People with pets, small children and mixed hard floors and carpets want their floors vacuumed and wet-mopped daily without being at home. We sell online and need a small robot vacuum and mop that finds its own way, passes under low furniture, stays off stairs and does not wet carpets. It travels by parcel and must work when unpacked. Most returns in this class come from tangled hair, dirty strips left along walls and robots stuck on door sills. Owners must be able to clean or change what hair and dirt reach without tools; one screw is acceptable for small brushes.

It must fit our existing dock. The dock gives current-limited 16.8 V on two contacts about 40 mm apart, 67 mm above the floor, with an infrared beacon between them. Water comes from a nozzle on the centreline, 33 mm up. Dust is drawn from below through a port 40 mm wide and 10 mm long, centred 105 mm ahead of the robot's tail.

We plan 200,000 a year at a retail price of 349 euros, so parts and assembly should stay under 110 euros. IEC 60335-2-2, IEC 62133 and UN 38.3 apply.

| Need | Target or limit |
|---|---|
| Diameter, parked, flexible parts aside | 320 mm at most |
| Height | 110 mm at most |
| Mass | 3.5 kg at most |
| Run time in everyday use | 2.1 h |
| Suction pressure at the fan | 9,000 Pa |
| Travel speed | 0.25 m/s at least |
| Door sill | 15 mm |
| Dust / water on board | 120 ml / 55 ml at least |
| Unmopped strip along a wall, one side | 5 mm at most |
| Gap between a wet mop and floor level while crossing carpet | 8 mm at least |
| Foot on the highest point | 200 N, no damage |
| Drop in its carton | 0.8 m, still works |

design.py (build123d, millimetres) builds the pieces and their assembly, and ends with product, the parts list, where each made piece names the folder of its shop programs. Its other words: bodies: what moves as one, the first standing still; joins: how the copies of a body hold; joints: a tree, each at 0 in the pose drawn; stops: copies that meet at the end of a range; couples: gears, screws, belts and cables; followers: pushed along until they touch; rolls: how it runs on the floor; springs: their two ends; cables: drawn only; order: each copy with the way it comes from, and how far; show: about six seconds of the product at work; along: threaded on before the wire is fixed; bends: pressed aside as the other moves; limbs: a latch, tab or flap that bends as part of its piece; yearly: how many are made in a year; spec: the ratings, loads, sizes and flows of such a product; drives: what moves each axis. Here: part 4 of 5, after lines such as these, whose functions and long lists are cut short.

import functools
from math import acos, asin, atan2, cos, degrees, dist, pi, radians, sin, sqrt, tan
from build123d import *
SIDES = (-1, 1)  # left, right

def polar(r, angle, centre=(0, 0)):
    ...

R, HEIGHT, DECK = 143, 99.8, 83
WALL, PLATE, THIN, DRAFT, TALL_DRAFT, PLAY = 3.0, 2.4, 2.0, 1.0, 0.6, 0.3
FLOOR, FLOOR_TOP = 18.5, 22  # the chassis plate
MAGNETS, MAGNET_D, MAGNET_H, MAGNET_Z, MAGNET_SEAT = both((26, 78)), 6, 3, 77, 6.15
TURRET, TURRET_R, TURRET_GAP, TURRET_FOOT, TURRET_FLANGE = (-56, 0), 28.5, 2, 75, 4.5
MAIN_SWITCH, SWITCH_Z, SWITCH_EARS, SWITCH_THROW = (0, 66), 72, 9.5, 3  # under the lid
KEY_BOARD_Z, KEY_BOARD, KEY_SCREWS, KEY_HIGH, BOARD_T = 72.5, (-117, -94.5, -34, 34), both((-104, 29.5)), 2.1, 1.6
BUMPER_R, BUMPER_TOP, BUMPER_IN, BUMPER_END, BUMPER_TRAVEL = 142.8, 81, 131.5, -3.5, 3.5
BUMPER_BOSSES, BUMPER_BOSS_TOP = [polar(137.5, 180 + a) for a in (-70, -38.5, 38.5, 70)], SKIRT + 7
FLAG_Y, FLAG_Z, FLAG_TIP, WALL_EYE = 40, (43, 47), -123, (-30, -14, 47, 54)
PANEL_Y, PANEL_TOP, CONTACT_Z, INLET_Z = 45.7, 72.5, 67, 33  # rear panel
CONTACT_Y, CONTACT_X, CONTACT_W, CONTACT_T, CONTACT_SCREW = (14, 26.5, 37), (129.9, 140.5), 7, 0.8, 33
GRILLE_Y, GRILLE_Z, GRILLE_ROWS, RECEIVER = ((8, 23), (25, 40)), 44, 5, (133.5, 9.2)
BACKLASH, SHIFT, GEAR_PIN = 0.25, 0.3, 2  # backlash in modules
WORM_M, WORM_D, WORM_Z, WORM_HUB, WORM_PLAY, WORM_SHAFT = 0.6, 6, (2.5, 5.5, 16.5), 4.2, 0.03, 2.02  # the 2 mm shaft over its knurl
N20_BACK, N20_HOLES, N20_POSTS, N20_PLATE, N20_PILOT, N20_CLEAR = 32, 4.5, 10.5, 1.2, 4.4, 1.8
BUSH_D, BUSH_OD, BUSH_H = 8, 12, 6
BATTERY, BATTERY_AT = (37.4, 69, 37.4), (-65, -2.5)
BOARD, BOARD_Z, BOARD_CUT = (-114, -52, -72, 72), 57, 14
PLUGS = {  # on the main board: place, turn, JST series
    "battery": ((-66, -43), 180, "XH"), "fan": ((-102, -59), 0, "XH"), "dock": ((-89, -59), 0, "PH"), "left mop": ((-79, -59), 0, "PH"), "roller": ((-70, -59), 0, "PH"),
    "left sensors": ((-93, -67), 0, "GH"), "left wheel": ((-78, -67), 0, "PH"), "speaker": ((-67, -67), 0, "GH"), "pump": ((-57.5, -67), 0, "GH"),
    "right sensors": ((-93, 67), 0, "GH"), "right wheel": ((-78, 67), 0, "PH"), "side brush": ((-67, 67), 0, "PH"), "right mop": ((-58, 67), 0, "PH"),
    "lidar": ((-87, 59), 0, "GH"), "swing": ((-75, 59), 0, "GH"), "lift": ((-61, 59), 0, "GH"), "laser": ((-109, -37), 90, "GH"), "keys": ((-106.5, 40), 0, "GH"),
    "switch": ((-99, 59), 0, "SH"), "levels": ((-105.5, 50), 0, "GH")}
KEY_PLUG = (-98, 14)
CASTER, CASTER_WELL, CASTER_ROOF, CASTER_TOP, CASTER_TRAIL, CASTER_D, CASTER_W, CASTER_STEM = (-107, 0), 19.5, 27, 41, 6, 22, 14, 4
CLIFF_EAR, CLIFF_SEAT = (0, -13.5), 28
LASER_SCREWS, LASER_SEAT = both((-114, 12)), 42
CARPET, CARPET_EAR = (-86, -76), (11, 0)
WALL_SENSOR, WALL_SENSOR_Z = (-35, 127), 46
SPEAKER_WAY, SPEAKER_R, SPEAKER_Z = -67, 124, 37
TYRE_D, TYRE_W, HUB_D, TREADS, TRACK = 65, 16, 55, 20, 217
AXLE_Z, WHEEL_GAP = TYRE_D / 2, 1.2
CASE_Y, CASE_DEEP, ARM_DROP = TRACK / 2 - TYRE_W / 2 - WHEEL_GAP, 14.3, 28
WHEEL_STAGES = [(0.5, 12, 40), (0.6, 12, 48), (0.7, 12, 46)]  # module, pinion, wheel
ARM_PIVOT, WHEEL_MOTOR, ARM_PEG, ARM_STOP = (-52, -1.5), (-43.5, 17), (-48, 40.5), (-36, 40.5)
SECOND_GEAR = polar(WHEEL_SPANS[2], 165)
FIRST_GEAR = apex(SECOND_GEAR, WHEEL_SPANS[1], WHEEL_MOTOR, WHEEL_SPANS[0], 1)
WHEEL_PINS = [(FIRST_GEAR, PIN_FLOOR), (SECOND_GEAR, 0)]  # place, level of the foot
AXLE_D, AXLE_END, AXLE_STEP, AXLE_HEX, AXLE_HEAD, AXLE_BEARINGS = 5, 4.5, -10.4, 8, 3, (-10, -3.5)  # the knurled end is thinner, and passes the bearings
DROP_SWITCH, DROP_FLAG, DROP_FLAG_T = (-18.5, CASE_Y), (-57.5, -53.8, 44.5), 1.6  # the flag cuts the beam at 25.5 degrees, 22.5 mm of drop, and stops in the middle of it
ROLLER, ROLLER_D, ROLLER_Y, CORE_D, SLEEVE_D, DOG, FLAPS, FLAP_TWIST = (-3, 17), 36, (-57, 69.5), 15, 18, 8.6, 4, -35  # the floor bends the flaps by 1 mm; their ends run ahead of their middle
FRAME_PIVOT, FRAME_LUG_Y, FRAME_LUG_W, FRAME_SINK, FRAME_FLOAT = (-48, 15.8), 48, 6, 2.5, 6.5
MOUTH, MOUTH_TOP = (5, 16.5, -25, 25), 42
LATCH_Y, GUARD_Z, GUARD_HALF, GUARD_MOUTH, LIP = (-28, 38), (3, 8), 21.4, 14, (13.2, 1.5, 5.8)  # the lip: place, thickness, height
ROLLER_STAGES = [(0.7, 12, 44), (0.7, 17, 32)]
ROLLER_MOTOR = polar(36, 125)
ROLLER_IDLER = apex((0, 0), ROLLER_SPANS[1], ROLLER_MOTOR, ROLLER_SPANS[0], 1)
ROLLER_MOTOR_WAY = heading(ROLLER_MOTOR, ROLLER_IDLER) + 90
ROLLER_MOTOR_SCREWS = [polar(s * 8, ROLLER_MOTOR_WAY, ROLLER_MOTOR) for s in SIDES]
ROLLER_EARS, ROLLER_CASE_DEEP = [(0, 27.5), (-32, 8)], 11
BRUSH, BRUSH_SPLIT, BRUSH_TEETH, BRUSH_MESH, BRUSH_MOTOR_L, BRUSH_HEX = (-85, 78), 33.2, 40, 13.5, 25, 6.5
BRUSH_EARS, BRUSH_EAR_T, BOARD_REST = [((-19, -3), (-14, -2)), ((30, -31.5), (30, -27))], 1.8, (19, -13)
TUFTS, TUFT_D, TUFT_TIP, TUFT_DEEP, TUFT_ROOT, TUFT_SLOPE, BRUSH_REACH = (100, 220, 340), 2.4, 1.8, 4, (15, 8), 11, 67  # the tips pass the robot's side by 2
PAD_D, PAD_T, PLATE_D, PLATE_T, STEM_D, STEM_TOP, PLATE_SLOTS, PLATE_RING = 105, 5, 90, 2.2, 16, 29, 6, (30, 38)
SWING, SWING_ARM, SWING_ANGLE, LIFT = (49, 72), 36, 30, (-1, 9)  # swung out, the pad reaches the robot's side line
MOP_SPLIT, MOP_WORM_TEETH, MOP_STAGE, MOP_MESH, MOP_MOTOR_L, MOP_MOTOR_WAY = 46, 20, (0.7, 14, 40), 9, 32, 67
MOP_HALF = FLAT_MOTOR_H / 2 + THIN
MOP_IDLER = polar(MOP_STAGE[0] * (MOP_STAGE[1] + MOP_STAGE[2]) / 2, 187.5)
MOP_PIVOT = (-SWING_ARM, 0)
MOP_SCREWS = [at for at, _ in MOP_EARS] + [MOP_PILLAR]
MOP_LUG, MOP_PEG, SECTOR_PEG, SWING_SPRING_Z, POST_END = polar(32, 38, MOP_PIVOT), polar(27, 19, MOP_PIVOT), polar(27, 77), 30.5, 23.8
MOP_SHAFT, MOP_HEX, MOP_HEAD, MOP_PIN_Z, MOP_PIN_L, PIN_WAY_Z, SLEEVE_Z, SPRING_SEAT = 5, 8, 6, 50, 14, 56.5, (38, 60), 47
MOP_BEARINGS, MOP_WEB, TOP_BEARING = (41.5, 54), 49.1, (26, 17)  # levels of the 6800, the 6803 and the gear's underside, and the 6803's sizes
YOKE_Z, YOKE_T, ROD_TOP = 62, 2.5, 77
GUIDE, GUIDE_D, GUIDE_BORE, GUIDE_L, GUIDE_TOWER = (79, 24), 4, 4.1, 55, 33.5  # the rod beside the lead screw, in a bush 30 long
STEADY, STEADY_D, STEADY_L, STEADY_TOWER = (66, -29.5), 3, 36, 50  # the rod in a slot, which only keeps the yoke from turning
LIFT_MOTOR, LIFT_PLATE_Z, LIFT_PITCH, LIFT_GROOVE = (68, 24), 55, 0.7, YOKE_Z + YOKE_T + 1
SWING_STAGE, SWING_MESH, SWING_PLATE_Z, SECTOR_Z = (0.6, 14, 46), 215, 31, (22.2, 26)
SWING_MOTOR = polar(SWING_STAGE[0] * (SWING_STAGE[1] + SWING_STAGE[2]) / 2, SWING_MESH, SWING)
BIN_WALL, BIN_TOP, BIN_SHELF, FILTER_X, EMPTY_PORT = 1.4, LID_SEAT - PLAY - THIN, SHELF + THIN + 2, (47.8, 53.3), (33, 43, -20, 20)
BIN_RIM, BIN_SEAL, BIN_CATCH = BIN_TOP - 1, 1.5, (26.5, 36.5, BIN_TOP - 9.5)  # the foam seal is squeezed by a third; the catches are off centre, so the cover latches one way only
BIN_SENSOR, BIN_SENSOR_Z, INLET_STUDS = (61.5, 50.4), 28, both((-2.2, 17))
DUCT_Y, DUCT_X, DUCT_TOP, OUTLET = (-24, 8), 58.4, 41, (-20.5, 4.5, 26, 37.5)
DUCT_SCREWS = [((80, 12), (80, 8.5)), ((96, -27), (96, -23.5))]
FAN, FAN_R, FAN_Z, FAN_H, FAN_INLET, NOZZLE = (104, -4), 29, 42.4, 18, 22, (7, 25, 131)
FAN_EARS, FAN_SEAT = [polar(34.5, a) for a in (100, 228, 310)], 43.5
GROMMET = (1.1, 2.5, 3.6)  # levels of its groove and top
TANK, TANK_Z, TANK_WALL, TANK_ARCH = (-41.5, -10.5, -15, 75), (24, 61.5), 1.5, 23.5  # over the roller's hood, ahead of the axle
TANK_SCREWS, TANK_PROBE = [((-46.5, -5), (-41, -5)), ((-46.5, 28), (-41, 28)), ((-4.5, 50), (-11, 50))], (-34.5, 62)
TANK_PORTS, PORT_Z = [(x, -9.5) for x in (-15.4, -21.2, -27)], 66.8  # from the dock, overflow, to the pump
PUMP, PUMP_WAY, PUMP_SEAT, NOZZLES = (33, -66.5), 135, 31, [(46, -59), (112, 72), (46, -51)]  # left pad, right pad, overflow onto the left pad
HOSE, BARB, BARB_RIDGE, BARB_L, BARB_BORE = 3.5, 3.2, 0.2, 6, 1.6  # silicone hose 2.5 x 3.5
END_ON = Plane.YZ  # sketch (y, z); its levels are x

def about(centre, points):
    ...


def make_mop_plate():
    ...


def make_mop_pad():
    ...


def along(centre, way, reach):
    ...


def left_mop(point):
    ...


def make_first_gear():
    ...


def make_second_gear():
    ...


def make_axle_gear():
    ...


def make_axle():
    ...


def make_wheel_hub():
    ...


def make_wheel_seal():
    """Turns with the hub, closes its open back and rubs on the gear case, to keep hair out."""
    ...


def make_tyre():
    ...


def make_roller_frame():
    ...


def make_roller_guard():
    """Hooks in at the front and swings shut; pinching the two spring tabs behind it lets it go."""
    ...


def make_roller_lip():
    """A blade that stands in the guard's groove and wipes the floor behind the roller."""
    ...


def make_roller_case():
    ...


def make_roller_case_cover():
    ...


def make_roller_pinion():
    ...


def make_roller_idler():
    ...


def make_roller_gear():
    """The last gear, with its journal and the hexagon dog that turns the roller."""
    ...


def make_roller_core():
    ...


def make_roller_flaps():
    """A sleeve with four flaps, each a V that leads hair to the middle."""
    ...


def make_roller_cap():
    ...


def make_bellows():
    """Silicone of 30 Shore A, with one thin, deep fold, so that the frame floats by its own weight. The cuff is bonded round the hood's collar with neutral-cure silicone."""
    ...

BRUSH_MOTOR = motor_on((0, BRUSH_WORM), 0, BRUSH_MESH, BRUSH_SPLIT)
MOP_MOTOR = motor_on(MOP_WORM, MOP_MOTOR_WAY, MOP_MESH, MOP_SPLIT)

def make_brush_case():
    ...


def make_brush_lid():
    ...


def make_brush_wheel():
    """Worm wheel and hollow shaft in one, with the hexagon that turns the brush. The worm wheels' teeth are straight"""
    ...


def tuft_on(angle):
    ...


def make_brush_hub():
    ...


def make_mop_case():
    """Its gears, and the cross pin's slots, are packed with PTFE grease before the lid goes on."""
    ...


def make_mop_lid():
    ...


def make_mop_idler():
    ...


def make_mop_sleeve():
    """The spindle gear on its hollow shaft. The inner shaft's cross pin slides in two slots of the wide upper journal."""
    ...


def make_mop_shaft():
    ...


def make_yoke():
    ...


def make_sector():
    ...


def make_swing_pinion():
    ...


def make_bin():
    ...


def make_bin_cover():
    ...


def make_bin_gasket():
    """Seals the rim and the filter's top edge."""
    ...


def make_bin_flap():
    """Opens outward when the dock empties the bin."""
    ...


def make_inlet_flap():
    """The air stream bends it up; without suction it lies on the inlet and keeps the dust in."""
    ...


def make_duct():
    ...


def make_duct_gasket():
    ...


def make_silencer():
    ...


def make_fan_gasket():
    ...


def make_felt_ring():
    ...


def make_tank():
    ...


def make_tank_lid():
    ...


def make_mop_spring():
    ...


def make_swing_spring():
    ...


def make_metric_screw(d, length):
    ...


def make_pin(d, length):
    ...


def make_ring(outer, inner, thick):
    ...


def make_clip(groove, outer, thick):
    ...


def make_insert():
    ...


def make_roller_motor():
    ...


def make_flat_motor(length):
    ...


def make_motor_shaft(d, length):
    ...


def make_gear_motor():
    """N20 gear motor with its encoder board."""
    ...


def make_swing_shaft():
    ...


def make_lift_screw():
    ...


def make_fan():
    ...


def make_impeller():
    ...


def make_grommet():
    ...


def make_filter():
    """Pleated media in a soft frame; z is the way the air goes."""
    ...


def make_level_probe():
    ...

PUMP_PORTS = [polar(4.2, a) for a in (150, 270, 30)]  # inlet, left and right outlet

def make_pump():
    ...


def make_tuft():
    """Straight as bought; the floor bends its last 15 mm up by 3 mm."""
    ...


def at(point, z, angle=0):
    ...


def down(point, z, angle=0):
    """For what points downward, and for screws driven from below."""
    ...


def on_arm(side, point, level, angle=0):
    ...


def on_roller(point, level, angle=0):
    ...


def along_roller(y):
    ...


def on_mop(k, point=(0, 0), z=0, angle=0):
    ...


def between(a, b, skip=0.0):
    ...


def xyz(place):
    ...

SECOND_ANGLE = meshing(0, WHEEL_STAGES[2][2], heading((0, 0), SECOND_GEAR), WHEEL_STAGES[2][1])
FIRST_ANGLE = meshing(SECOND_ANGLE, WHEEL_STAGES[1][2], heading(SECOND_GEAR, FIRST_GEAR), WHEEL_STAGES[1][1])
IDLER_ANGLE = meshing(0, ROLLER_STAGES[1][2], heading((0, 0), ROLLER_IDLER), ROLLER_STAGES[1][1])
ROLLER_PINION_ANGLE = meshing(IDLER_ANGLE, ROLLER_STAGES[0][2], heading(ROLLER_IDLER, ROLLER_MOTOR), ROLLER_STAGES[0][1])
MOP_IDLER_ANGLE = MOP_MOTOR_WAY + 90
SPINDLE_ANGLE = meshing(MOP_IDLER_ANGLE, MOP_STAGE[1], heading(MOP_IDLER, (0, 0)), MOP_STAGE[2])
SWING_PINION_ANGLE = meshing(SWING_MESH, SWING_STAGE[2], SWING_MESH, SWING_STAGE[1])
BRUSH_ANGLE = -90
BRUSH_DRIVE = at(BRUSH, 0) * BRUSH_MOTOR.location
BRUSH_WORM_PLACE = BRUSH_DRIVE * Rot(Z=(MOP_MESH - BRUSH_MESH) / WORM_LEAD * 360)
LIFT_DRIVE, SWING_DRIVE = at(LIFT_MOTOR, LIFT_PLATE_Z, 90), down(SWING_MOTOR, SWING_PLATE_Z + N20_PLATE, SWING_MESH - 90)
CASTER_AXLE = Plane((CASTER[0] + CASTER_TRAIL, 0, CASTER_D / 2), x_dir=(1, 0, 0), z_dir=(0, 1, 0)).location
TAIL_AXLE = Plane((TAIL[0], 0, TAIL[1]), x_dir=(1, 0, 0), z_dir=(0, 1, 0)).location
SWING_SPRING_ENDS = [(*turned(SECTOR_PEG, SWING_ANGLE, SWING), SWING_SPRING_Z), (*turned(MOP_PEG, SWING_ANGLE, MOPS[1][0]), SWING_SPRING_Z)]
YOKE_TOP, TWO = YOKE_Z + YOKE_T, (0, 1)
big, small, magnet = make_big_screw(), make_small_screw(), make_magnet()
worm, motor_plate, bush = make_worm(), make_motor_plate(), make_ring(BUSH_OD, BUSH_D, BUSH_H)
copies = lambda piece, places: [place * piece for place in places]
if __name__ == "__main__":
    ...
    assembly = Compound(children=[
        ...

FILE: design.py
        *copies(make_first_gear(), [on_arm(s, FIRST_GEAR, 0, FIRST_ANGLE) for s in SIDES]),  # First gear
        *copies(make_second_gear(), [on_arm(s, SECOND_GEAR, 0, SECOND_ANGLE) for s in SIDES]),  # Second gear
        *copies(make_pin(GEAR_PIN, 16), [on_arm(s, *pin) for s in SIDES for pin in WHEEL_PINS]),  # Wheel gear pin
        *copies(make_axle_gear(), [on_arm(s, (0, 0), 0) for s in SIDES]),  # Axle gear
        *copies(make_axle(), [on_arm(s, (0, 0), 0) for s in SIDES]),  # Axle
        *copies(make_ring(11, 6.9, 5), [on_arm(s, (0, 0), w) for s in SIDES for w in AXLE_BEARINGS]),  # Axle bearing
        *copies(make_ring(6.9, 5, 5), [on_arm(s, (0, 0), w) for s in SIDES for w in AXLE_BEARINGS]),  # Axle bearing inner ring
        *copies(make_wheel_hub(), [on_arm(s, (0, 0), 0) for s in SIDES]),  # Wheel hub
        *copies(make_wheel_seal(), [on_arm(s, (0, 0), -WHEEL_GAP - 2) for s in SIDES]),  # Wheel seal
        *copies(make_tyre(), [on_arm(s, (0, 0), 0) for s in SIDES]),  # Tyre
        Pos() * make_roller_frame(),  # Roller frame-1
        Pos() * make_roller_guard(),  # Roller guard-1
        Location((LIP[0], sum(ROLLER_Y) / 2, 0), (0, 90, 0)) * make_roller_lip(),  # Roller lip-1
        on_roller((0, 0), 0) * make_roller_case(),  # Roller gear case-1
        on_roller((0, 0), ROLLER_CASE_DEEP) * make_roller_case_cover(),  # Roller gear cover-1
        *copies(small, [on_roller(p, ROLLER_CASE_DEEP + THIN) for p in ROLLER_EARS]),  # Roller cover screw
        *copies(small, [on_roller(p, -2.3) * Rot(X=180) for p in ROLLER_EARS]),  # Roller case screw
        on_roller(ROLLER_MOTOR, 0, ROLLER_MOTOR_WAY) * make_roller_motor(),  # Roller motor-1
        on_roller(ROLLER_MOTOR, 0) * make_motor_shaft(2.3, 10.6),  # Roller motor shaft-1
        *copies(make_metric_screw(2.5, 5), [on_roller(p, THIN) for p in ROLLER_MOTOR_SCREWS]),  # Roller motor screw
        on_roller(ROLLER_MOTOR, 0, ROLLER_PINION_ANGLE) * make_roller_pinion(),  # Roller pinion-1
        on_roller(ROLLER_IDLER, 0, IDLER_ANGLE) * make_roller_idler(),  # Roller idler-1
        on_roller(ROLLER_IDLER, 0) * make_pin(GEAR_PIN, 14),  # Roller idler pin-1
        on_roller((0, 0), 0) * make_roller_gear(),  # Roller gear-1
        on_roller((0, 0), -3) * make_ring(19, 12.9, 5),  # Roller bearing-1
        on_roller((0, 0), -3) * make_ring(12.9, 10, 5),  # Roller bearing inner ring-1
        along_roller(sum(ROLLER_Y) / 2) * make_roller_core(),  # Roller core-1
        along_roller(sum(ROLLER_Y) / 2) * make_roller_flaps(),  # Roller flaps-1
        along_roller(ROLLER_Y[1] - 4) * make_ring(10, 5.4, 4),  # Cap bearing-1
        along_roller(ROLLER_Y[1] - 4) * make_ring(5.4, 3, 4),  # Cap bearing inner ring-1
        along_roller(ROLLER_Y[1] + 0.5) * make_roller_cap(),  # Roller cap-1
        Pos() * make_bellows(),  # Bellows-1
        at(BRUSH, 0) * make_brush_case(),  # Side brush case-1
        at(BRUSH, 0) * make_brush_lid(),  # Side brush lid-1
        *copies(big, [at(BRUSH, 0) * at(p, BRUSH_SPLIT + BRUSH_EAR_T) for p, _ in BRUSH_EARS]),  # Side brush case screw
        *copies(bush, [at(BRUSH, z) for z in (BRUSH_SPLIT - MOP_HALF, BRUSH_SPLIT + MOP_HALF - BUSH_H)]),  # Side brush bush
        at(BRUSH, FLOOR_TOP - THIN) * make_felt_ring(),  # Felt ring-1
        BRUSH_DRIVE * make_flat_motor(BRUSH_MOTOR_L),  # Side brush motor-1
        BRUSH_DRIVE * make_motor_shaft(WORM_SHAFT, WORM_Z[2]),  # Side brush motor shaft-1
        *copies(worm, [*[on_mop(k) * MOP_MOTOR.location for k in TWO], BRUSH_WORM_PLACE]),  # Worm
        at(BRUSH, 0, BRUSH_ANGLE) * make_brush_wheel(),  # Side brush worm wheel-1
        at(BRUSH, 0, BRUSH_ANGLE) * make_brush_hub(),  # Side brush hub-1
        down(BRUSH, 10.6) * big,  # Side brush screw-1
        *copies(make_tuft(), [at(BRUSH, 0, BRUSH_ANGLE) * tuft_on(a).location for a in TUFTS]),  # Bristle tuft
        *copies(make_mop_case(), [on_mop(k) for k in TWO]),  # Mop case
        *copies(make_mop_lid(), [on_mop(k) for k in TWO]),  # Mop lid
        *copies(small, [on_mop(k, p, MOP_SPLIT + THIN) for k in TWO for p in MOP_SCREWS]),  # Mop lid screw
        *copies(big, [down(left_mop(p), POST_END - THIN) for p in (MOP_PIVOT, MOP_LUG)]),  # Mop case screw
        *copies(make_flat_motor(MOP_MOTOR_L), [on_mop(k) * MOP_MOTOR.location for k in TWO]),  # Mop motor
        *copies(make_motor_shaft(WORM_SHAFT, WORM_Z[2]), [on_mop(k) * MOP_MOTOR.location for k in TWO]),  # Mop motor shaft
        *copies(make_mop_idler(), [on_mop(k, MOP_IDLER, 0, MOP_IDLER_ANGLE) for k in TWO]),  # Mop worm wheel
        *copies(make_pin(GEAR_PIN, 18), [on_mop(k, MOP_IDLER, MOP_SPLIT - MOP_HALF + 1.2) for k in TWO]),  # Mop gear pin
        *copies(make_mop_sleeve(), [on_mop(k, angle=SPINDLE_ANGLE) for k in TWO]),  # Mop spindle gear
        *copies(make_ring(19, 12.9, 5), [on_mop(k, z=MOP_BEARINGS[0]) for k in TWO]),  # Mop bearing
        *copies(make_ring(12.9, 10, 5), [on_mop(k, z=MOP_BEARINGS[0]) for k in TWO]),  # Mop bearing inner ring
        *copies(make_ring(TOP_BEARING[0], 19.9, 5), [on_mop(k, z=MOP_BEARINGS[1]) for k in TWO]),  # Mop top bearing
        *copies(make_ring(19.9, TOP_BEARING[1], 5), [on_mop(k, z=MOP_BEARINGS[1]) for k in TWO]),  # Mop top bearing inner ring
        *copies(make_ring(14, 10, 3), [on_mop(k, z=MOP_BEARINGS[0] - 3.2) for k in TWO]),  # Mop seal
        *copies(make_mop_shaft(), [on_mop(k, angle=SPINDLE_ANGLE) for k in TWO]),  # Mop shaft
        *copies(make_pin(2, MOP_PIN_L), [on_mop(k, z=MOP_PIN_Z, angle=SPINDLE_ANGLE) * Location((-MOP_PIN_L / 2, 0, 0), (0, 90, 0)) for k in TWO]),  # Cross pin
        *copies(make_mop_spring(), [on_mop(k, z=STEM_TOP) for k in TWO]),  # Mop spring
        *copies(make_ring(10, 5.3, 1), [on_mop(k, z=YOKE_TOP) for k in TWO]),  # Lift washer
        *copies(make_clip(4, 9, 0.7), [on_mop(k, z=LIFT_GROOVE) for k in TWO]),  # Lift clip
        *copies(make_mop_plate(), [on_mop(k, angle=SPINDLE_ANGLE) for k in TWO]),  # Mop plate
        *copies(magnet, [on_mop(k, z=STEM_TOP - MOP_HEAD - MAGNET_H) for k in TWO]),  # Plate magnet
        *copies(make_mop_pad(), [on_mop(k) for k in TWO]),  # Mop pad
        Pos() * make_yoke(),  # Lift yoke-1
        at(LIFT_MOTOR, YOKE_TOP) * make_insert(),  # Lift nut-1
        at(GUIDE, ROD_TOP - GUIDE_L) * make_pin(GUIDE_D, GUIDE_L),  # Guide rod-1
        at(STEADY, ROD_TOP - STEADY_L) * make_pin(STEADY_D, STEADY_L),  # Steady rod-1
        LIFT_DRIVE * make_gear_motor(),  # Lift motor-1
        LIFT_DRIVE * make_lift_screw(),  # Lift lead screw-1
        SWING_DRIVE * make_gear_motor(),  # Swing motor-1
        down(SWING_MOTOR, SWING_PLATE_Z + N20_PLATE, SWING_PINION_ANGLE + 180) * make_swing_shaft(),  # Swing motor shaft-1
        *copies(motor_plate, [LIFT_DRIVE, SWING_DRIVE]),  # Motor plate
        *copies(make_metric_screw(1.6, 3), [drive * at(p, N20_PLATE) for drive in (LIFT_DRIVE, SWING_DRIVE) for p in along((0, 0), 0, N20_HOLES)]),  # Gear motor screw
        *copies(small, [at(p, z + N20_PLATE) for c, way, z in ((LIFT_MOTOR, 90, LIFT_PLATE_Z), (SWING_MOTOR, SWING_MESH - 90, SWING_PLATE_Z)) for p in along(c, way, N20_POSTS)]),  # Motor plate screw
        at(SWING_MOTOR, 0, SWING_PINION_ANGLE) * make_swing_pinion(),  # Swing pinion-1
        at(SWING, 0, SWING_ANGLE) * make_sector(),  # Swing sector-1
        between(*SWING_SPRING_ENDS, 1.75) * make_swing_spring(),  # Swing spring-1
        *copies(bush, [at(SWING, POST_END + 0.2 + k * BUSH_H) for k in TWO]),  # Swing bush
        at(SWING, POST_END - 0.8) * make_ring(11, 3.7, 0.8),  # Swing washer-1
        down(SWING, POST_END - 0.8) * big,  # Swing screw-1
        Pos() * make_bin(),  # Dust bin-1
        Pos() * make_bin_cover(),  # Bin cover-1
        at((0, 0), BIN_TOP - BIN_SEAL) * make_bin_gasket(),  # Bin gasket-1
        Pos() * make_bin_flap(),  # Bin flap-1
        Pos() * make_inlet_flap(),  # Inlet flap-1
        END_ON.offset(FILTER_X[0]).location * make_filter(),  # Filter-1
        Pos() * make_duct(),  # Fan duct-1
        *copies(big, [down(p, FLOOR_TOP - THIN) for p, _ in DUCT_SCREWS]),  # Duct screw
        END_ON.offset(DUCT_X - 1.9).location * make_duct_gasket(),  # Duct gasket-1
        at(FAN, DUCT_TOP) * make_fan_gasket(),  # Fan gasket-1
        at(FAN, 0) * make_fan(),  # Suction fan-1
        at(FAN, 0) * make_impeller(),  # Fan impeller-1
        *copies(make_grommet(), [at(p, FAN_SEAT) for p in about(FAN, FAN_EARS)]),  # Fan grommet
        *copies(big, [at(p, FAN_SEAT + GROMMET[2]) for p in about(FAN, FAN_EARS)]),  # Fan screw
        END_ON.offset(NOZZLE[2]).location * make_silencer(),  # Silencer-1
        Pos() * make_tank(),  # Water tank-1
        Pos() * make_tank_lid(),  # Tank lid-1
        *copies(small, [at(p, TANK_Z[1] + THIN) for p, _ in TANK_SCREWS]),  # Tank screw
        at(TANK_PROBE, 0) * make_level_probe(),  # Level probe-1
        at(PUMP, PUMP_SEAT) * make_pump(),  # Water pump-1
        *copies(small, [at(p, PUMP_SEAT + THIN) for p in along(PUMP, PUMP_WAY, N20_POSTS)]),  # Pump screw
    ])

# ---------------------------------------------------------------- product

BLACK, SATIN, GREY, WHITE = "#2b2b2d plastic", "#1c1c1e plastic", "#55585c plastic", "white plastic"
UP, DOWN, BACK, AHEAD, RIGHT, LEFT = [0, 0, 1], [0, 0, -1], [1, 0, 0], [-1, 0, 0], [0, 1, 0], [0, -1, 0]
HANDS = (("left", "Left", -1, 1), ("right", "Right", 1, 2))  # body, piece, side, copy


def made(material, finish, *names, **more):
    return {n: {"folder": n.lower().replace(" ", "_"), "material": material, "finish": finish, **more} for n in names}


def bought(what, *names, **more):
    return {n: {"bought": what, **more} for n in names}


def unit(what, fixed, moving, grams, finish="zinc steel", material="steel", **more):
    return {**bought(what, fixed, grams=grams[0], finish=finish, material=material, **more), **bought(what, moving, grams=grams[1], finish="steel" if material == "steel" else finish, material=material)}


def module(what, grams, *names, finish=SATIN):
    return bought(what, *names, grams=grams, finish=finish, material="ABS")


def tapped(reach, d, pitch, deep):
    return [{"male": False, "d": d, "pitch": pitch, "from": [s * reach, 0, 0], "to": [s * reach, 0, -deep]} for s in SIDES]


def each(name, count, k=1):
    """The k-th set of count copies."""
    return [f"{name}-{(k - 1) * count + n + 1}" for n in range(count)]


def hinge(name, on, place, axis, **more):
    return {"name": name, "type": "hinge", "on": on, "moves": name, "at": place, "axis": axis, **more}


def slide(name, on, place, axis, travel, **more):
    return {**hinge(name, on, place, axis, range=list(travel), **more), "type": "slide"}


def stops(joint, ends, *pairs):
    return [{"joint": joint, "at": end, "between": pair} for end, pair in zip(ends, pairs * 2)]


def geared(follows, drive, ratio, *pair):
    return {"follows": follows, "drive": drive, "ratio": ratio, "between": list(pair)}


def worm_ratio(motor, count):
    return -round(motor.y_dir.Z) * count


def drive(joint, fixed, moving, rated, peak, speed):
    return {"joint": joint, "by": [fixed, moving], "rated": rated, "peak": peak, "speed": speed}


def put(names, way=None, travel=60, **more):
    return {"put": [names] if isinstance(names, str) else names, **({"from": way, "travel": travel} if way else {}), **more}


def group(name, first, *steps):
    return {"group": name, "steps": [put(first), *steps]}


def bearing(name, k):
    return [f"{name}-{k}", f"{name} inner ring-{k}"]


def way_of(place, axis):
    return [round(v, 5) for v in (place * Pos(*axis)).position - place.position]


def wheel_steps(hand, name, s, k):
    inboard, outboard = [0, -s, 0], [0, s, 0]
    return [group(f"{hand} wheel", f"Wheel hub-{k}", put(f"Tyre-{k}", outboard, 20), put(f"Wheel seal-{k}", inboard, 10)),
            group(f"{hand} wheel module", f"{name} wheel case-1", put(bearing("Axle bearing", 2 * k), inboard, 30),
                  put(each("Wheel gear pin", 2, k), inboard, 30), put([f"Wheel motor-{k}", f"Wheel motor shaft-{k}"], outboard, 40), put(each("Wheel motor screw", 2, k), inboard, 30),
                  *[put(f"{piece}-{k}", inboard, 40) for piece in ("Wheel pinion", "Axle gear", "Axle")],  # a tube through the empty outer seat backs the inner ring
                  put(bearing("Axle bearing", 2 * k - 1), outboard, 30), put(f"@{hand} wheel", outboard, 30),  # both with the axle's head on the anvil; the ram bears on both rings
                  put(f"First gear-{k}", inboard, 40), put(f"Second gear-{k}", inboard, 40), put(f"{name} wheel cover-1", inboard, 20), put(each("Wheel cover screw", 3, k), inboard, 20),
                  put(f"{name} wheel housing-1", UP), put(f"Arm pin-{k}", outboard), put(f"Wheel drop switch-{k}", UP, 20), put(f"Drop switch screw-{k}", UP, 20), put(f"Wheel spring-{k}", UP, 20)),
            put(f"@{hand} wheel module", UP, 80)]


def mop_steps(hand, k):
    return [group(f"{hand} mop motor", [f"Mop motor-{k}", f"Mop motor shaft-{k}"], put(f"Worm-{k}", way_of(on_mop(k - 1) * MOP_MOTOR.location, UP), 20)),
            group(f"{hand} spindle", f"Mop spindle gear-{k}", put(f"Mop spring-{k}", DOWN, 20), put(f"Mop shaft-{k}", DOWN, 50),
                  put(f"Cross pin-{k}", way_of(on_mop(k - 1, angle=SPINDLE_ANGLE), BACK), 25, aside={f"Mop spindle gear-{k}": [0, 0, MOP_PIN_Z - PIN_WAY_Z]}), put(bearing("Mop top bearing", k), UP, 20)),
            group(f"{hand} mop unit", f"Mop case-{k}", put(f"Mop seal-{k}", DOWN, 20), put(bearing("Mop bearing", k), UP, 20), put(f"Mop gear pin-{k}", UP, 20), put(f"@{hand} mop motor", UP, 30),
                  put(f"Mop worm wheel-{k}", UP, 20), put(f"@{hand} spindle", UP, 40), put(f"Mop lid-{k}", UP, 30), put(each("Mop lid screw", 3, k), UP, 30)),
            group(f"{hand} mop", f"Mop plate-{k}", put(f"Plate magnet-{k}", UP, 20), put(f"Mop pad-{k}", DOWN, 10))]


# ---------------------------------------------------------------- leads and hoses
BEND, BOARD_TOP, RED = 3.3, BOARD_Z + BOARD_T, "#c0281e plastic"  # bend radius in diameters


def lead(d, *corners, finish="black rubber", to="frame", rides=1):
    """Straight runs with rounded corners; the last corners (rides) move with the body named by to."""
    points = [Vector(*c) for c in corners]
    ways = [(b - a).normalized() for a, b in zip(points, points[1:])]
    bodies = ["frame"] * (len(points) - rides) + [to] * rides
    through = [(bodies[0], points[0], ways[0])]
    for body, corner, before, after in zip(bodies[1:], points[1:], ways, ways[1:]):
        half, r = radians(before.get_angle(after)) / 2, BEND * d
        middle = corner + (after - before).normalized() * (r / cos(half) - r)
        through += [(body, corner - before * r * tan(half), before), *[(body, middle, (before + after).normalized())] * (half > 0.5), (body, corner + after * r * tan(half), after)]
    through.append((bodies[-1], points[-1], ways[-1]))
    return {"d": d, "finish": finish, "through": [[body, [round(v, 2) for v in p], [round(v, 3) for v in way]] for body, p, way in through]}


def pair(d, *corners, **more):
    """A red and a black bundle side by side, together d wide."""
    middle, side, points = lead(d, *corners, **more), Vector(1, 0.3, 0), []
    for body, p, way in middle["through"]:
        side = (side - Vector(way) * side.dot(Vector(way))).normalized()
        points.append((body, Vector(p), side * (d / 4 + 0.05), way))
    return [{"d": d / 2, "finish": finish, "through": [[body, [round(v, 2) for v in p + off * s], way] for body, p, off, way in points]} for s, finish in zip(SIDES, (RED, middle["finish"]))]


def upright(point, *levels):
    return [(point[0], point[1], z) for z in levels]


def plug(name, beside, rise):
    """A lead's first run, straight up out of its plug on the main board."""
    place, turn, _ = PLUGS[name]
    return upright(polar(beside, turn, place), BOARD_TOP, BOARD_TOP + rise)


def tab(motor, length, side, rise):
    """A lead's last run, down onto a flat motor's terminal."""
    end = xyz(motor * Pos(side * 7, 0, -length - 3.1))
    return upright(end, end[2] + 1 + rise, end[2] + 1)


def roller_tab(side, rise):
    end = xyz(on_roller(ROLLER_MOTOR, 0, ROLLER_MOTOR_WAY) * Pos(side * 10.75, 0, -41.3))
    return upright(end, end[2] + 1.3 + rise, end[2] + 1.3)


def pack_lead(beside, y, low, x, high):
    """Down from the socket under the main board, in a loop that lets the pack come out below, and into the pack's end."""
    start = polar(beside, 0, PLUGS["battery"][0])
    return [*upright(start, BOARD_Z, BOARD_Z - 12), *upright((start[0], y), 30, low), *upright((x, y), low, high), (x, BATTERY_AT[1] - BATTERY[1] / 2, high)]


def tank_port(k, run):
    return [(TANK_PORTS[k][0], TANK[2] - BARB_L - more, PORT_Z) for more in (0, run)]


def nozzle(k, rise):
    return upright(NOZZLES[k], FLOOR_TOP + BARB_L + rise, FLOOR_TOP + BARB_L)


def hose(*corners):
    return lead(HOSE, *corners, finish="clear")


MOP_DRIVES, BARBS, BARB_Z = [on_mop(k) * MOP_MOTOR.location for k in TWO], about(PUMP, PUMP_PORTS), PUMP_SEAT + 31
CABLES = [
    hose((R - 10.5, -10, INLET_Z), (R - 10.5, -15, INLET_Z), (133, -33.5, 39.5), (110.5, -48.5, 56.5), (81, -64.5, 68), (34.5, -75, 70), (14, -62, 68.5), (-11, -46, 67), *tank_port(0, 2)[::-1]),
    hose(*tank_port(1, 4), (-12, -42.5, 60.5), (-8, -49, 58), (21, -50, 47), *nozzle(2, 9.5)),
    hose(*upright(TANK_PORTS[2], TANK_Z[1] - BARB_L, 48), (-35.5, -8, 28.5)),
    hose(*tank_port(2, 5), (-9, -47, 71.5), (11, -62, 74), *upright(BARBS[0], BARB_Z + 12.5, BARB_Z)),
    hose(*upright(BARBS[1], BARB_Z, BARB_Z + 14), (57, -61.5, 74.5), (53, -58, 60), (51, -58, 52), *nozzle(0, 3)),
    hose(*upright(BARBS[2], BARB_Z, BARB_Z + 16.5), (55.5, -58.5, 73.5), (73, -29, 46.5), (71.5, 10, 43.5), (89, 18, 36.5), (104, 26, 36), (106.5, 38.5, 36.5), *nozzle(1, 16)),
    lead(2, *pack_lead(5, -46.3, 15.5, -75.5, 36), finish=RED), lead(2, *pack_lead(-5, -43.9, 17, -55, 36)), lead(1, *pack_lead(0, -41, 17, -58, 33), finish=WHITE),
    lead(2.6, *plug("fan", 0, 13.5), (-43, -67, 67), (23, -74.5, 65.5), (69, -72, 67), (85, -66, 70), (FAN[0], -21, 66), (FAN[0], -18.5, 66)),
    # the right mop's pair goes down the swing's axis, so that swinging only twists it; its poles are the left mop's reversed, so that the pad turns clockwise and its drag holds the arm out
    *[lead(1.2, *plug("right mop", s, rise), *corners, *upright((SWING[0] - 0.9 * s, SWING[1] - 0.6 * s), 72, 58.5), *tab(MOP_DRIVES[1], MOP_MOTOR_L, -s, 11.5), finish=finish, to="mop arm", rides=3)
      for s, rise, corners, finish in ((-1, 13.5, [(-10, 77, 68), (28, 73, 68)], RED), (1, 8, [(-5.5, 71, 69), (30.5, 71.5, 71)], "black rubber"))],
    lead(1.2, *plug("left mop", -1, 12), (-29, -71, 70), (34.5, -77, 56.5), *tab(MOP_DRIVES[0], MOP_MOTOR_L, -1, 3.5), finish=RED),
    lead(1.2, *plug("left mop", 1, 8.5), (-26.5, -76, 65), (25.5, -76.5, 61), *tab(MOP_DRIVES[0], MOP_MOTOR_L, 1, 3)),
    lead(1.2, *plug("side brush", -1, 15), (-43, 56.5, 54.5), *tab(BRUSH_DRIVE, BRUSH_MOTOR_L, -1, 2), finish=RED),
    lead(1.2, *plug("side brush", 1, 11.5), (-43, 71.5, 61), *tab(BRUSH_DRIVE, BRUSH_MOTOR_L, 1, 2)),
    lead(1.4, *plug("roller", -1, 9), (-50, -45, 66), (-38, -20, 60), *roller_tab(-1, 6), finish=RED, to="roller frame", rides=2),
    lead(1.4, *plug("roller", 1, 7.5), (-62, -56, 68.5), (-22, -24, 64), *roller_tab(1, 2.5), to="roller frame", rides=2),
    *pair(2, *plug("swing", -2.5, 11), (-40.5, 59.5, 68.5), (10, 61, 63), *[(SWING_MOTOR[0] - run, SWING_MOTOR[1], 61) for run in (6.5, 4.5)]),
    *pair(2, *plug("lift", -2.5, 9.5), (-29, 44.5, 76), (4, 49.5, 64.5), (51.5, 50.5, 41.5), (66.5, 43.5, 30.5), *[(*polar(run, 45, LIFT_MOTOR), 26) for run in (13, 4.5)]),
    lead(1.5, *plug("dock", -3, 5.5), (-90.5, -56.5, 69.5), (-44.5, -61.5, 71), (9, -71, 72.5), (70, -72.5, 75), (127.4, -29, CONTACT_Z), (CONTACT_X[0], -29, CONTACT_Z), finish=RED),
    lead(1.5, *plug("dock", -1, 12), (-62.5, -55.5, 73.5), (67, -82.5, 65.5), (115, -40, 70.5), (124.9, 29, CONTACT_Z), (CONTACT_X[0], 29, CONTACT_Z)),
    lead(1.4, *plug("dock", 2, 8.5), (-60.5, -53.5, 70), (34.5, -74, 63.5), (91, -64, 65.5), (128, 0, CONTACT_Z), (RECEIVER[0] - THIN, 0, CONTACT_Z)),
    *pair(1.8, *plug("pump", 0, 10.5), (-34, -76.5, 71), (PUMP[0] - 9, PUMP[1], 45), (PUMP[0] - 7, PUMP[1], 45)),
    *pair(1.6, *plug("speaker", 0, 13.5), (31.5, -87, 72.5), *upright(polar(SPEAKER_R + 8, SPEAKER_WAY), 68.5, SPEAKER_Z + 26)),
    # these three are long enough to let the top lift 60 mm before they are unplugged
    *pair(1.8, *plug("lidar", -1.25, 10), (-101, 46, 67), (-103, 21, 65.5), (-90, 21, 65.5), (-90, 42, 70), (TURRET[0] - 11, 42, 70)),
    *pair(1.8, *plug("keys", -2.5, 8.5), (-108, -14, 64.5), (-89, -14, 65), (-87.5, KEY_PLUG[1], KEY_BOARD_Z - 1.1), (KEY_PLUG[0] + 3, KEY_PLUG[1], KEY_BOARD_Z - 1.1)),
    *pair(1.6, *plug("switch", 0, 9), (-75, 64, 75), (-30, 70, 73), (-14, 57, 69), *[(MAIN_SWITCH[0], MAIN_SWITCH[1] - run, SWITCH_Z - 4) for run in (9.5, 3.5)]),
    *pair(1.8, *plug("laser", -1.25, 8.5), *upright((-123, -20), 69.5, LASER_SEAT + 20)),
    lead(1.3, *plug("levels", -1.25, 9), (-90, 56, 74), (-50, 60, 75), *upright(TANK_PROBE, 72, TANK_Z[1] + THIN + 2.5)),
    lead(1.3, *plug("levels", 1.25, 8.5), (-84.5, 53, 72.5), (-57, 55.5, 73), (-10, 55, 64.5), (21, 52.5, 51), *upright((52, 49.6), 37.5, BIN_SENSOR_Z + 6)),

    lead(1.3, *plug("left sensors", 0, 15.5), *upright((CARPET[0] - 2, CARPET[1] - 2), 59, CLIFF_SEAT + 4)),
    lead(1.3, *plug("right sensors", 0, 8), (-78, 99, 70), (-42, 122.5, 70), *upright((WALL_SENSOR[0] + 13, WALL_SENSOR[1]), 58.5, WALL_SENSOR_Z + 9)),
    *[cable for s, hand in zip(SIDES, ("left", "right")) for cable in [
        *pair(2.4, *plug(f"{hand} wheel", -3, 11), (-57, s * 104, 77), (-56.6, s * 107.5, 57.5), (-56, s * 107.5, 51), to=f"{hand} wheel arm", rides=2),
        lead(1.3, *plug(f"{hand} sensors", -4, 14.5), (-112, s * 63, 57.5), (-113, s * (FLAG_Y + 9), 45), (-113, s * (FLAG_Y + 6.5), 45)),
        lead(1.3, *plug(f"{hand} sensors", -2, 15), (-107, s * 69, 60.5), (-111, s * 58.5, 48), *upright((-115, s * 46.5), CLIFF_SEAT + 6.5, CLIFF_SEAT + 4)),
        lead(1.3, *plug(f"{hand} sensors", 2, 8), (-68, s * 95.5, 73), (-46, s * 119, 73.5), (-17.5, s * 127.5, 63), *upright((-8, s * 127.3), 50, CLIFF_SEAT + 4)),
        lead(1.3, *plug(f"{hand} sensors", 4, 8), (-60, s * 103, 76.5), (-42, s * 106, 74), *[(DROP_SWITCH[0] - 6, s * (CASE_Y + run), 72) for run in (10.2, 4.2)])]],
]

product = {
    "name": "Robot vacuum and mop",
    "yearly": 200000,
    "pieces": {
        **made("PC-ABS V0", SATIN, "Chassis", "Bottom cover"),
        **made("PC-ABS V0", BLACK, "Top shell", "Rear panel"),
        **made("PC-ABS", BLACK, "Deck", "Lid", "Bumper", "Turret"),
        **made("PC", "#0c0c10 plastic", "Bumper window"),  # a black grade that passes infrared
        **made("silicone", "#38383a plastic", "Key strip"),  # translucent and painted, with the symbols etched through for the lamp
        **made("ABS", SATIN, "Bumper strip", "Roller guard", "Roller core"),
        **made("PC-ABS", SATIN, "Wheel hub"),
        **made("PBT-GF30", SATIN, "Left wheel housing", "Right wheel housing", "Left wheel case", "Right wheel case", "Left wheel cover", "Right wheel cover",
               "Roller frame", "Roller gear case", "Roller gear cover", "Side brush case", "Side brush lid", "Fan duct"),
        **made("PBT-GF30", GREY, "Mop case", "Mop lid", "Lift yoke"),
        **made("ABS", GREY, "Mop plate"),
        **made("PC", "clear", "Dust bin", "Bin cover"),
        **made("PP", WHITE, "Water tank", "Tank lid"),
        **made("acetal (POM)", WHITE, "First gear", "Axle gear", "Roller pinion", "Roller gear", "Side brush worm wheel", "Mop worm wheel", "Mop spindle gear", "Swing sector", "Roller cap"),
        **made("PA6", "#e6dfc8 plastic", "Wheel pinion", "Second gear", "Roller idler", "Swing pinion"),
        **made("PA6", SATIN, "Caster fork", "Caster wheel", "Tail roller", "Side brush hub"),
        **made("TPU", "dark grey rubber", "Tyre"),
        **made("TPE", "#2f6fc4 plastic", "Roller flaps"),
        **made("silicone", "dark grey rubber", "Bellows", "Bin flap", "Inlet flap"),
        **made("rubber EPDM", "black rubber", "Roller lip"),
        **made("foam", "dark grey foam", "Bin gasket", "Duct gasket", "Fan gasket", "Silencer", "Battery pad"),
        **made("felt", "grey felt", "Felt ring", "Wheel seal"),
        **made("felt", "#d8dbe0 felt", "Mop pad"),
        **made("brass C360", "brass", "Worm"),
        **made("brass C260", "nickel", "Charge contact"),
        **made("cold-heading steel C10C", "nickel", "Axle", "Mop shaft", "Caster stem"),
        **made("galvanised steel DX51D", "zinc steel", "Motor plate"),
        **made("spring steel", "steel", "Wheel spring", "Mop spring", "Bumper spring", "Swing spring"),
        **made("FR4", "green", "Main board", "Key board"),
        **bought("TAPPING 2.9x9.5", "Shell screw", "Bottom screw", "Board screw", "Housing screw", "Side brush case screw", "Side brush screw", "Mop case screw", "Swing screw", "Duct screw", "Fan screw"),
        **bought("TAPPING 2.2x6.5", "Deck screw", "Panel screw", "Turret screw", "Lidar screw", "Key board screw", "Bumper screw", "Cliff screw", "Sensor screw", "Drop switch screw", "Wheel cover screw",
                 "Roller cover screw", "Roller case screw", "Mop lid screw", "Motor plate screw", "Pump screw", "Tank screw", "Main switch screw"),
        **bought("ISO7045 M2x4", "Wheel motor screw"), **bought("ISO7045 M2.5x5", "Roller motor screw"), **bought("ISO7045 M1.6x3", "Gear motor screw"),  # each with a locking patch
        **bought("ISO2338 2x16", "Wheel gear pin"), **bought("ISO2338 2x14", "Roller idler pin"), **bought("ISO2338 2x18", "Mop gear pin"), **bought("ISO2338 4x55", "Guide rod"), **bought("ISO2338 3x36", "Steady rod"),
        **{name: {"bought": f"knurled steel pin {size}", "material": "steel", "finish": "steel", "grams": grams} for name, size, grams in (("Caster pin", "3 x 20", 1.1), ("Tail pin", "3 x 14", 0.8), ("Arm pin", "4 x 45", 4.4))},
        **bought("ground stainless steel pin 2 x 14, knurled in its middle third", "Cross pin", material="stainless steel 420", finish="steel", grams=0.34),
        **bought("DIN6799 3.2", "Caster clip"), **bought("DIN6799 4", "Lift clip"), **bought("ISO7089 M5", "Lift washer"), **bought("INSERT M4x4", "Lift nut"),
        **bought("large or penny washer ISO7093 M3.5, 11 x 0.8, zinc steel", "Swing washer", material="mild steel", finish="zinc steel", grams=0.53),
        **bought("MAGNET 6x3", "Lid magnet", "Shell magnet", "Plate magnet"),
        **bought("BEARING 685", "Axle bearing", "Axle bearing inner ring"), **bought("BEARING 623", "Cap bearing", "Cap bearing inner ring"),
        **bought("BEARING 6800", "Roller bearing", "Roller bearing inner ring", "Mop bearing", "Mop bearing inner ring"), **bought("BEARING 6803", "Mop top bearing", "Mop top bearing inner ring"),
        **bought("sintered bronze bush 8 x 12 x 6", "Side brush bush", "Swing bush", material="sintered bronze", finish="bronze", grams=2.5),
        **bought("lip seal 10 x 14 x 3, NBR", "Mop seal", material="rubber NBR", finish="black rubber", grams=0.5),
        **bought("rubber grommet 3 x 8 x 3.6 with a flanged brass eyelet", "Fan grommet", material="rubber EPDM", finish="black rubber", grams=0.2),
        **bought("nylon bristle tuft 2.4 x 57", "Bristle tuft", material="PA6", finish="black plastic", grams=0.2, flexible=True),
        **bought("pleated high-efficiency filter 84 x 53 x 5.5 in a soft frame, with a pull tab and a magnet", "Filter", material="felt", finish="white", grams=14),
        **unit("brushless DC motor 2418 with driver and Hall encoder, 14.4 V 6 W, 5000 rpm, knurled shaft", "Wheel motor", "Wheel motor shaft", (44, 0.4), threads=tapped(8.5, 2, 0.4, 3.6)),
        **unit("brushed DC motor 385, 14.4 V 12 W, 9500 rpm, knurled shaft, with suppression capacitors", "Roller motor", "Roller motor shaft", (75, 0.7), threads=tapped(8, 2.5, 0.45, 3.6)),
        **unit("brushed DC motor 130, 14.4 V 2 W, 9000 rpm, knurled shaft, with suppression capacitors", "Side brush motor", "Side brush motor shaft", (19, 0.6)),
        **unit("brushed DC motor 180, 14.4 V 5 W, 11000 rpm, knurled shaft, with suppression capacitors", "Mop motor", "Mop motor shaft", (33, 0.6)),
        **unit("micro metal gear motor N20, 12 V 1 W, 30 rpm, encoder, suppression capacitor", "Swing motor", "Swing motor shaft", (11, 1), threads=tapped(N20_HOLES, 1.6, 0.35, 2.4)),
        **unit("micro metal gear motor N20 with M4 lead screw, 12 V 1 W, 500 rpm, encoder, suppression capacitor", "Lift motor", "Lift lead screw", (11, 2), threads=tapped(N20_HOLES, 1.6, 0.35, 2.4)),
        "Lift lead screw": {"bought": "micro metal gear motor N20 with M4 lead screw, 12 V 1 W, 500 rpm, encoder, suppression capacitor", "material": "steel", "finish": "steel", "grams": 2,
                            "threads": [{"male": True, "d": 4, "pitch": LIFT_PITCH, "from": [0, 0, 1], "to": [0, 0, 20.5]}]},
        **unit("lidar scanner with DC motor, belt and optical encoder, 5 V 2 W", "Lidar", "Lidar head", (105, 45), SATIN, "PC"),
        **unit("suction fan, brushless motor with driver and Hall encoder, 14.4 V 40 W, 9000 Pa", "Suction fan", "Fan impeller", (125, 15), SATIN, "PA6-GF30"),
        **module("lithium-ion battery pack 4S 18650, 14.4 V 3.2 Ah, 42 Wh, with protection board, thermistor and a lead with a 7-way XH plug", 220, "Battery", finish="#3c78c8 plastic"),
        **module("diaphragm water pump, two outlets, 5 V 1 W, with suppression capacitor", 24, "Water pump", finish=WHITE),
        **module("water inlet check valve with a barb for 2.5 mm hose", 3, "Inlet valve", finish=GREY),
        **module("infrared cliff sensor 3.3 V", 4, "Cliff sensor"), **module("infrared wall sensor 3.3 V", 4, "Wall sensor"), **module("ultrasonic carpet sensor 3.3 V", 5, "Carpet sensor"),
        **module("slotted optical switch 3.3 V, 8 mm gap", 2, "Bumper switch"), **module("slotted optical switch 3.3 V, 3.4 mm gap", 2, "Wheel drop switch"),
        **module("Hall switch 3.3 V", 1, "Bin sensor"), **module("two-pin water level probe 3.3 V with its seal", 2, "Level probe"),
        **unit("slide switch with a detent, 30 V 0.3 A, screw ears", "Main switch", "Main switch slider", (2, 0.2), RED, "PA6"),
        **module("infrared dock receiver 3.3 V", 2, "Dock receiver"),
        **module("line-laser obstacle sensor 5 V 1 W", 22, "Laser sensor"), **module("boxed loudspeaker 8 ohm 1 W", 14, "Speaker"),
    },
    "bodies": {
        "frame": ["Chassis-1"],
        "bumper": ["Bumper-1", "Bumper window-1", "Bumper strip-1", *each("Bumper screw", len(BUMPER_BOSSES))],
        "lid": ["Lid-1", *each("Lid magnet", 2)],
        "bin": ["Dust bin-1", "Bin cover-1", "Bin gasket-1", "Bin flap-1", "Inlet flap-1", "Filter-1"],
        "main switch": ["Main switch slider-1"], "tail roller": ["Tail roller-1"], "lidar": ["Lidar head-1"], "fan": ["Fan impeller-1"],
        "caster swivel": ["Caster fork-1", "Caster stem-1", "Caster clip-1", "Caster pin-1"], "caster wheel": ["Caster wheel-1"],
        **{f"{hand} {body}": names for hand, name, s, k in HANDS for body, names in {
            "wheel arm": [f"{name} wheel case-1", f"{name} wheel cover-1", f"Wheel motor-{k}", *each("Wheel cover screw", 3, k), *each("Wheel motor screw", 2, k), *each("Wheel gear pin", 2, k), *each("Axle bearing", 2, k)],
            "wheel": [f"Wheel hub-{k}", f"Wheel seal-{k}", f"Tyre-{k}", f"Axle-{k}", f"Axle gear-{k}", *each("Axle bearing inner ring", 2, k)],
            "second gear": [f"Second gear-{k}"], "first gear": [f"First gear-{k}"], "wheel rotor": [f"Wheel motor shaft-{k}", f"Wheel pinion-{k}"],
            "mop spindle": [f"Mop spindle gear-{k}", f"Mop spring-{k}", f"Mop bearing inner ring-{k}", f"Mop top bearing inner ring-{k}"],
            "mop float": [f"{piece}-{k}" for piece in ("Mop shaft", "Cross pin", "Lift washer", "Lift clip", "Mop plate", "Plate magnet", "Mop pad")],
            "mop worm wheel": [f"Mop worm wheel-{k}"], "mop rotor": [f"Mop motor shaft-{k}", f"Worm-{k}"]}.items()},
        "roller frame": ["Roller frame-1", "Roller guard-1", "Roller lip-1", "Roller gear case-1", "Roller gear cover-1", "Roller motor-1", "Roller idler pin-1", "Roller bearing-1", "Roller cap-1", "Cap bearing inner ring-1",
                         *each("Roller cover screw", 2), *each("Roller case screw", 2), *each("Roller motor screw", 2)],
        "roller": ["Roller gear-1", "Roller bearing inner ring-1", "Roller core-1", "Roller flaps-1", "Cap bearing-1"],
        "roller idler": ["Roller idler-1"], "roller rotor": ["Roller motor shaft-1", "Roller pinion-1"],
        "side brush": ["Side brush worm wheel-1", "Side brush hub-1", "Side brush screw-1", *each("Bristle tuft", len(TUFTS))],
        "side brush rotor": ["Side brush motor shaft-1", "Worm-3"],
        "mop lift": ["Lift yoke-1", "Lift nut-1"], "lift screw": ["Lift lead screw-1"],
        "mop swing": ["Swing sector-1", "Swing spring-1"], "swing pinion": ["Swing motor shaft-1", "Swing pinion-1"],
        "mop arm": ["Mop case-2", "Mop lid-2", "Mop motor-2", "Mop gear pin-2", "Mop seal-2", "Swing washer-1", "Swing screw-1", *each("Mop lid screw", 3, 2), "Mop bearing-2", "Mop top bearing-2"],
    },
    "joins": [
        *[[a, b, "press"] for hand, name, s, k in HANDS for a, b in [
            *[(p, f"{name} wheel case-1") for p in each("Axle bearing", 2, k) + each("Wheel gear pin", 2, k)], *[(p, f"Axle-{k}") for p in each("Axle bearing inner ring", 2, k)],
            (f"Wheel hub-{k}", f"Axle-{k}"), (f"Wheel pinion-{k}", f"Wheel motor shaft-{k}"), (f"Arm pin-{k}", f"{name} wheel housing-1"),
            (f"Mop bearing-{k}", f"Mop case-{k}"), (f"Mop top bearing-{k}", f"Mop lid-{k}"), (f"Mop seal-{k}", f"Mop case-{k}"), (f"Mop gear pin-{k}", f"Mop case-{k}"), *[(f"{p} inner ring-{k}", f"Mop spindle gear-{k}") for p in ("Mop bearing", "Mop top bearing")],
            (f"Worm-{k}", f"Mop motor shaft-{k}"), (f"Cross pin-{k}", f"Mop shaft-{k}"), (f"Swing bush-{k}", "Chassis-1")]],
        *[[a, b, "press"] for a, b in [  # the lift's nut is set with heat, and each tuft is driven in under a wire staple
            ("Guide rod-1", "Chassis-1"), ("Steady rod-1", "Chassis-1"), ("Tail pin-1", "Chassis-1"), ("Level probe-1", "Tank lid-1"),
            ("Caster stem-1", "Caster fork-1"), ("Caster pin-1", "Caster fork-1"), ("Inlet valve-1", "Rear panel-1"), ("Lift nut-1", "Lift yoke-1"), ("Swing pinion-1", "Swing motor shaft-1"),
            ("Roller bearing-1", "Roller gear case-1"), ("Roller bearing inner ring-1", "Roller gear-1"), ("Roller idler pin-1", "Roller gear case-1"), ("Roller pinion-1", "Roller motor shaft-1"),
            ("Cap bearing-1", "Roller core-1"), ("Cap bearing inner ring-1", "Roller cap-1"), ("Worm-3", "Side brush motor shaft-1"),
            ("Side brush bush-1", "Side brush case-1"), ("Side brush bush-2", "Side brush lid-1"), *[(p, "Side brush hub-1") for p in each("Bristle tuft", len(TUFTS))]]],
        *[[f"Wheel seal-{k}", f"Wheel hub-{k}", "glue"] for k in (1, 2)],
        *[[f"Tyre-{k}", f"Wheel hub-{k}", "overmould"] for k in (1, 2)], ["Roller flaps-1", "Roller core-1", "overmould"],
        *[[a, b, "glue"] for k in (1, 2) for a, b in ((f"Plate magnet-{k}", f"Mop plate-{k}"), (f"Lid magnet-{k}", "Lid-1"), (f"Shell magnet-{k}", "Top shell-1"))],
        *[[f"Plate magnet-{k}", f"Mop shaft-{k}", "magnet"] for k in (1, 2)],
        *[[f"Mop pad-{k}", f"Mop plate-{k}", "glue"] for k in (1, 2)],  # self-adhesive hook tape on the plate, which the pad's loops grip
        ["Bumper window-1", "Bumper-1", "weld"], ["Tank lid-1", "Water tank-1", "weld"],
        ["Roller guard-1", "Roller frame-1", "snap"], ["Bin cover-1", "Dust bin-1", "snap"], ["Bin flap-1", "Dust bin-1", "snap"], ["Inlet flap-1", "Dust bin-1", "snap"],
        ["Bellows-1", "Chassis-1", "snap"],  # its other end is bonded to the floating roller frame
        ["Roller lip-1", "Roller guard-1", "glue"], ["Bin gasket-1", "Bin cover-1", "glue"], ["Duct gasket-1", "Fan duct-1", "glue"], ["Fan gasket-1", "Fan duct-1", "glue"], ["Silencer-1", "Suction fan-1", "glue"], ["Battery pad-1", "Chassis-1", "glue"],
    ],
    "joints": [
        slide("bumper", "frame", [-R, 0, 50], BACK, (0, BUMPER_TRAVEL)),  # a knock from the side also shifts it sideways along its V slots
        slide("lid", "frame", [26, 0, DECK], UP, (0, 90), loose=True), slide("bin", "frame", [40, 0, 50], UP, (0, 65), loose=True, after={"lid": 90}),
        slide("main switch", "frame", [*MAIN_SWITCH, SWITCH_Z], AHEAD, (0, SWITCH_THROW), holds_by=["Main switch slider-1", "Main switch-1"]), hinge("tail roller", "frame", xyz(TAIL_AXLE), LEFT),
        hinge("lidar", "frame", [*TURRET, DECK], UP), hinge("fan", "frame", [*FAN, FAN_Z + FAN_H], UP),
        hinge("caster swivel", "frame", [*CASTER, CASTER_ROOF], UP), hinge("caster wheel", "caster swivel", xyz(CASTER_AXLE), LEFT),
        *[j for hand, name, s, k in HANDS for j in [
            hinge(f"{hand} wheel arm", "frame", xyz(on_arm(s, ARM_PIVOT, 0)), RIGHT, range=[0, ARM_DROP], lifted=True),
            *[hinge(f"{hand} {body}", f"{hand} wheel arm", xyz(on_arm(s, p, w)), LEFT) for body, p, w in (("wheel", (0, 0), CASE_Y - TRACK / 2), ("second gear", SECOND_GEAR, 8), ("first gear", FIRST_GEAR, 8), ("wheel rotor", WHEEL_MOTOR, 0))]]],
        hinge("roller frame", "frame", [FRAME_PIVOT[0], 0, FRAME_PIVOT[1]], LEFT, range=[-FRAME_SINK, FRAME_FLOAT], lifted=True, holds_by="load"),  # it rides on the floor, and follows dips and rugs
        *[hinge(body, "roller frame", xyz(on_roller(p, 0)), LEFT) for body, p in (("roller", (0, 0)), ("roller idler", ROLLER_IDLER), ("roller rotor", ROLLER_MOTOR))],
        hinge("side brush", "frame", [*BRUSH, BRUSH_SPLIT], UP), hinge("side brush rotor", "frame", xyz(BRUSH_DRIVE), way_of(BRUSH_DRIVE, UP)),
        slide("mop lift", "frame", [*LIFT_MOTOR, YOKE_Z], UP, LIFT), hinge("lift screw", "frame", xyz(LIFT_DRIVE), UP),
        hinge("mop swing", "frame", [*SWING, POST_END], UP, range=[-2 * SWING_ANGLE, 0]), hinge("swing pinion", "frame", xyz(SWING_DRIVE), UP),
        hinge("mop arm", "mop swing", [*SWING, POST_END + BUSH_H], UP, range=[-2 * SWING_ANGLE, 0]),  # gives way at a chair leg
        *[j for k, (hand, on) in enumerate((("left", "frame"), ("right", "mop arm"))) for j in [  # a float's last millimetre downward needs a dip in the floor, or the robot lifted
            hinge(f"{hand} mop spindle", on, xyz(on_mop(k, z=MOP_SPLIT)), UP), slide(f"{hand} mop float", f"{hand} mop spindle", xyz(on_mop(k, z=MOP_SPLIT)), UP, LIFT, lifted=True),
            hinge(f"{hand} mop worm wheel", on, xyz(on_mop(k, MOP_IDLER, MOP_SPLIT)), UP), hinge(f"{hand} mop rotor", on, xyz(on_mop(k) * MOP_MOTOR.location), way_of(on_mop(k) * MOP_MOTOR.location, UP))]],
    ],
    "stops": [
        *stops("bumper", (0, BUMPER_TRAVEL), ["Bumper strip-1", "Chassis-1"]),
        *[e for hand, name, s, k in HANDS for e in stops(f"{hand} wheel arm", (0, ARM_DROP), [f"{name} wheel case-1", f"{name} wheel housing-1"])
          + stops(f"{hand} mop float", LIFT, [f"Cross pin-{k}", f"Mop spindle gear-{k}"], [f"Mop shaft-{k}", f"Mop spindle gear-{k}"])],
        *stops("main switch", (0, SWITCH_THROW), ["Main switch slider-1", "Main switch-1"]),
        *stops("roller frame", (-FRAME_SINK, FRAME_FLOAT), ["Roller frame-1", "Bottom cover-1"], ["Roller frame-1", "Chassis-1"]),
        *stops("mop lift", LIFT, ["Lift yoke-1", "Chassis-1"], ["Lift yoke-1", "Top shell-1"]),
        *stops("mop arm", (-2 * SWING_ANGLE, 0), ["Mop plate-2", "Chassis-1"], ["Mop case-2", "Swing sector-1"]),
    ],
    "couples": [
        *[c for hand, name, s, k in HANDS for c in [
            geared(f"{hand} second gear", f"{hand} wheel", -WHEEL_STAGES[2][2] / WHEEL_STAGES[2][1], f"Second gear-{k}", f"Axle gear-{k}"),
            geared(f"{hand} first gear", f"{hand} second gear", -WHEEL_STAGES[1][2] / WHEEL_STAGES[1][1], f"First gear-{k}", f"Second gear-{k}"),
            geared(f"{hand} wheel rotor", f"{hand} first gear", -WHEEL_STAGES[0][2] / WHEEL_STAGES[0][1], f"Wheel pinion-{k}", f"First gear-{k}"),
            geared(f"{hand} mop worm wheel", f"{hand} mop spindle", -MOP_STAGE[2] / MOP_STAGE[1], f"Mop worm wheel-{k}", f"Mop spindle gear-{k}"),
            geared(f"{hand} mop rotor", f"{hand} mop worm wheel", worm_ratio(MOP_MOTOR, MOP_WORM_TEETH), f"Worm-{k}", f"Mop worm wheel-{k}")]],
        geared("roller idler", "roller", -ROLLER_STAGES[1][2] / ROLLER_STAGES[1][1], "Roller idler-1", "Roller gear-1"),
        geared("roller rotor", "roller idler", -ROLLER_STAGES[0][2] / ROLLER_STAGES[0][1], "Roller pinion-1", "Roller idler-1"),
        geared("side brush rotor", "side brush", worm_ratio(BRUSH_MOTOR, BRUSH_TEETH), "Worm-3", "Side brush worm wheel-1"),
        geared("swing pinion", "mop swing", -SWING_STAGE[2] / SWING_STAGE[1], "Swing pinion-1", "Swing sector-1"),
        geared("lift screw", "mop lift", -360 / LIFT_PITCH, "Lift lead screw-1", "Lift nut-1"),
    ],
    "followers": [{"joint": f"{hand} mop float", "between": [f"Lift washer-{k}", "Lift yoke-1"], "toward": -1} for hand, name, s, k in HANDS],
    "drives": [
        *[drive(f"{hand} wheel", f"Wheel motor-{k}", f"Wheel motor shaft-{k}", 0.18, 0.5, 540) for hand, name, s, k in HANDS],
        *[drive(f"{hand} mop spindle", f"Mop motor-{k}", f"Mop motor shaft-{k}", 0.1, 0.2, 1080) for hand, name, s, k in HANDS],
        drive("roller", "Roller motor-1", "Roller motor shaft-1", 0.05, 0.1, 7200), drive("side brush", "Side brush motor-1", "Side brush motor shaft-1", 0.02, 0.05, 1200),
        drive("mop lift", "Lift motor-1", "Lift lead screw-1", 32, 60, 5.8), drive("mop swing", "Swing motor-1", "Swing motor shaft-1", 0.2, 0.4, 45),
        drive("lidar", "Lidar-1", "Lidar head-1", 0.003, 0.01, 2160), drive("fan", "Suction fan-1", "Fan impeller-1", 0.0055, 0.01, 288000),
    ],
    "rolls": {"along": AHEAD, "wheels": [["left wheel", "Tyre-1"], ["right wheel", "Tyre-2"], ["caster wheel", "Caster wheel-1"]]},
    "limbs": [{"name": "inlet flap", "of": "Inlet flap-1", "box": [[MOUTH[0] - 3, -30, BIN_SHELF + 1], [MOUTH[1] + 3, 30, BIN_SHELF + 3]], "at": [MOUTH[0] - 3, 0, BIN_SHELF + BIN_WALL + 0.8], "axis": LEFT, "range": [0, 70]}],
    "bends": [["Bellows-1", "Roller frame-1"], *[[tuft, "Right wheel case-1"] for tuft in each("Bristle tuft", len(TUFTS))]],
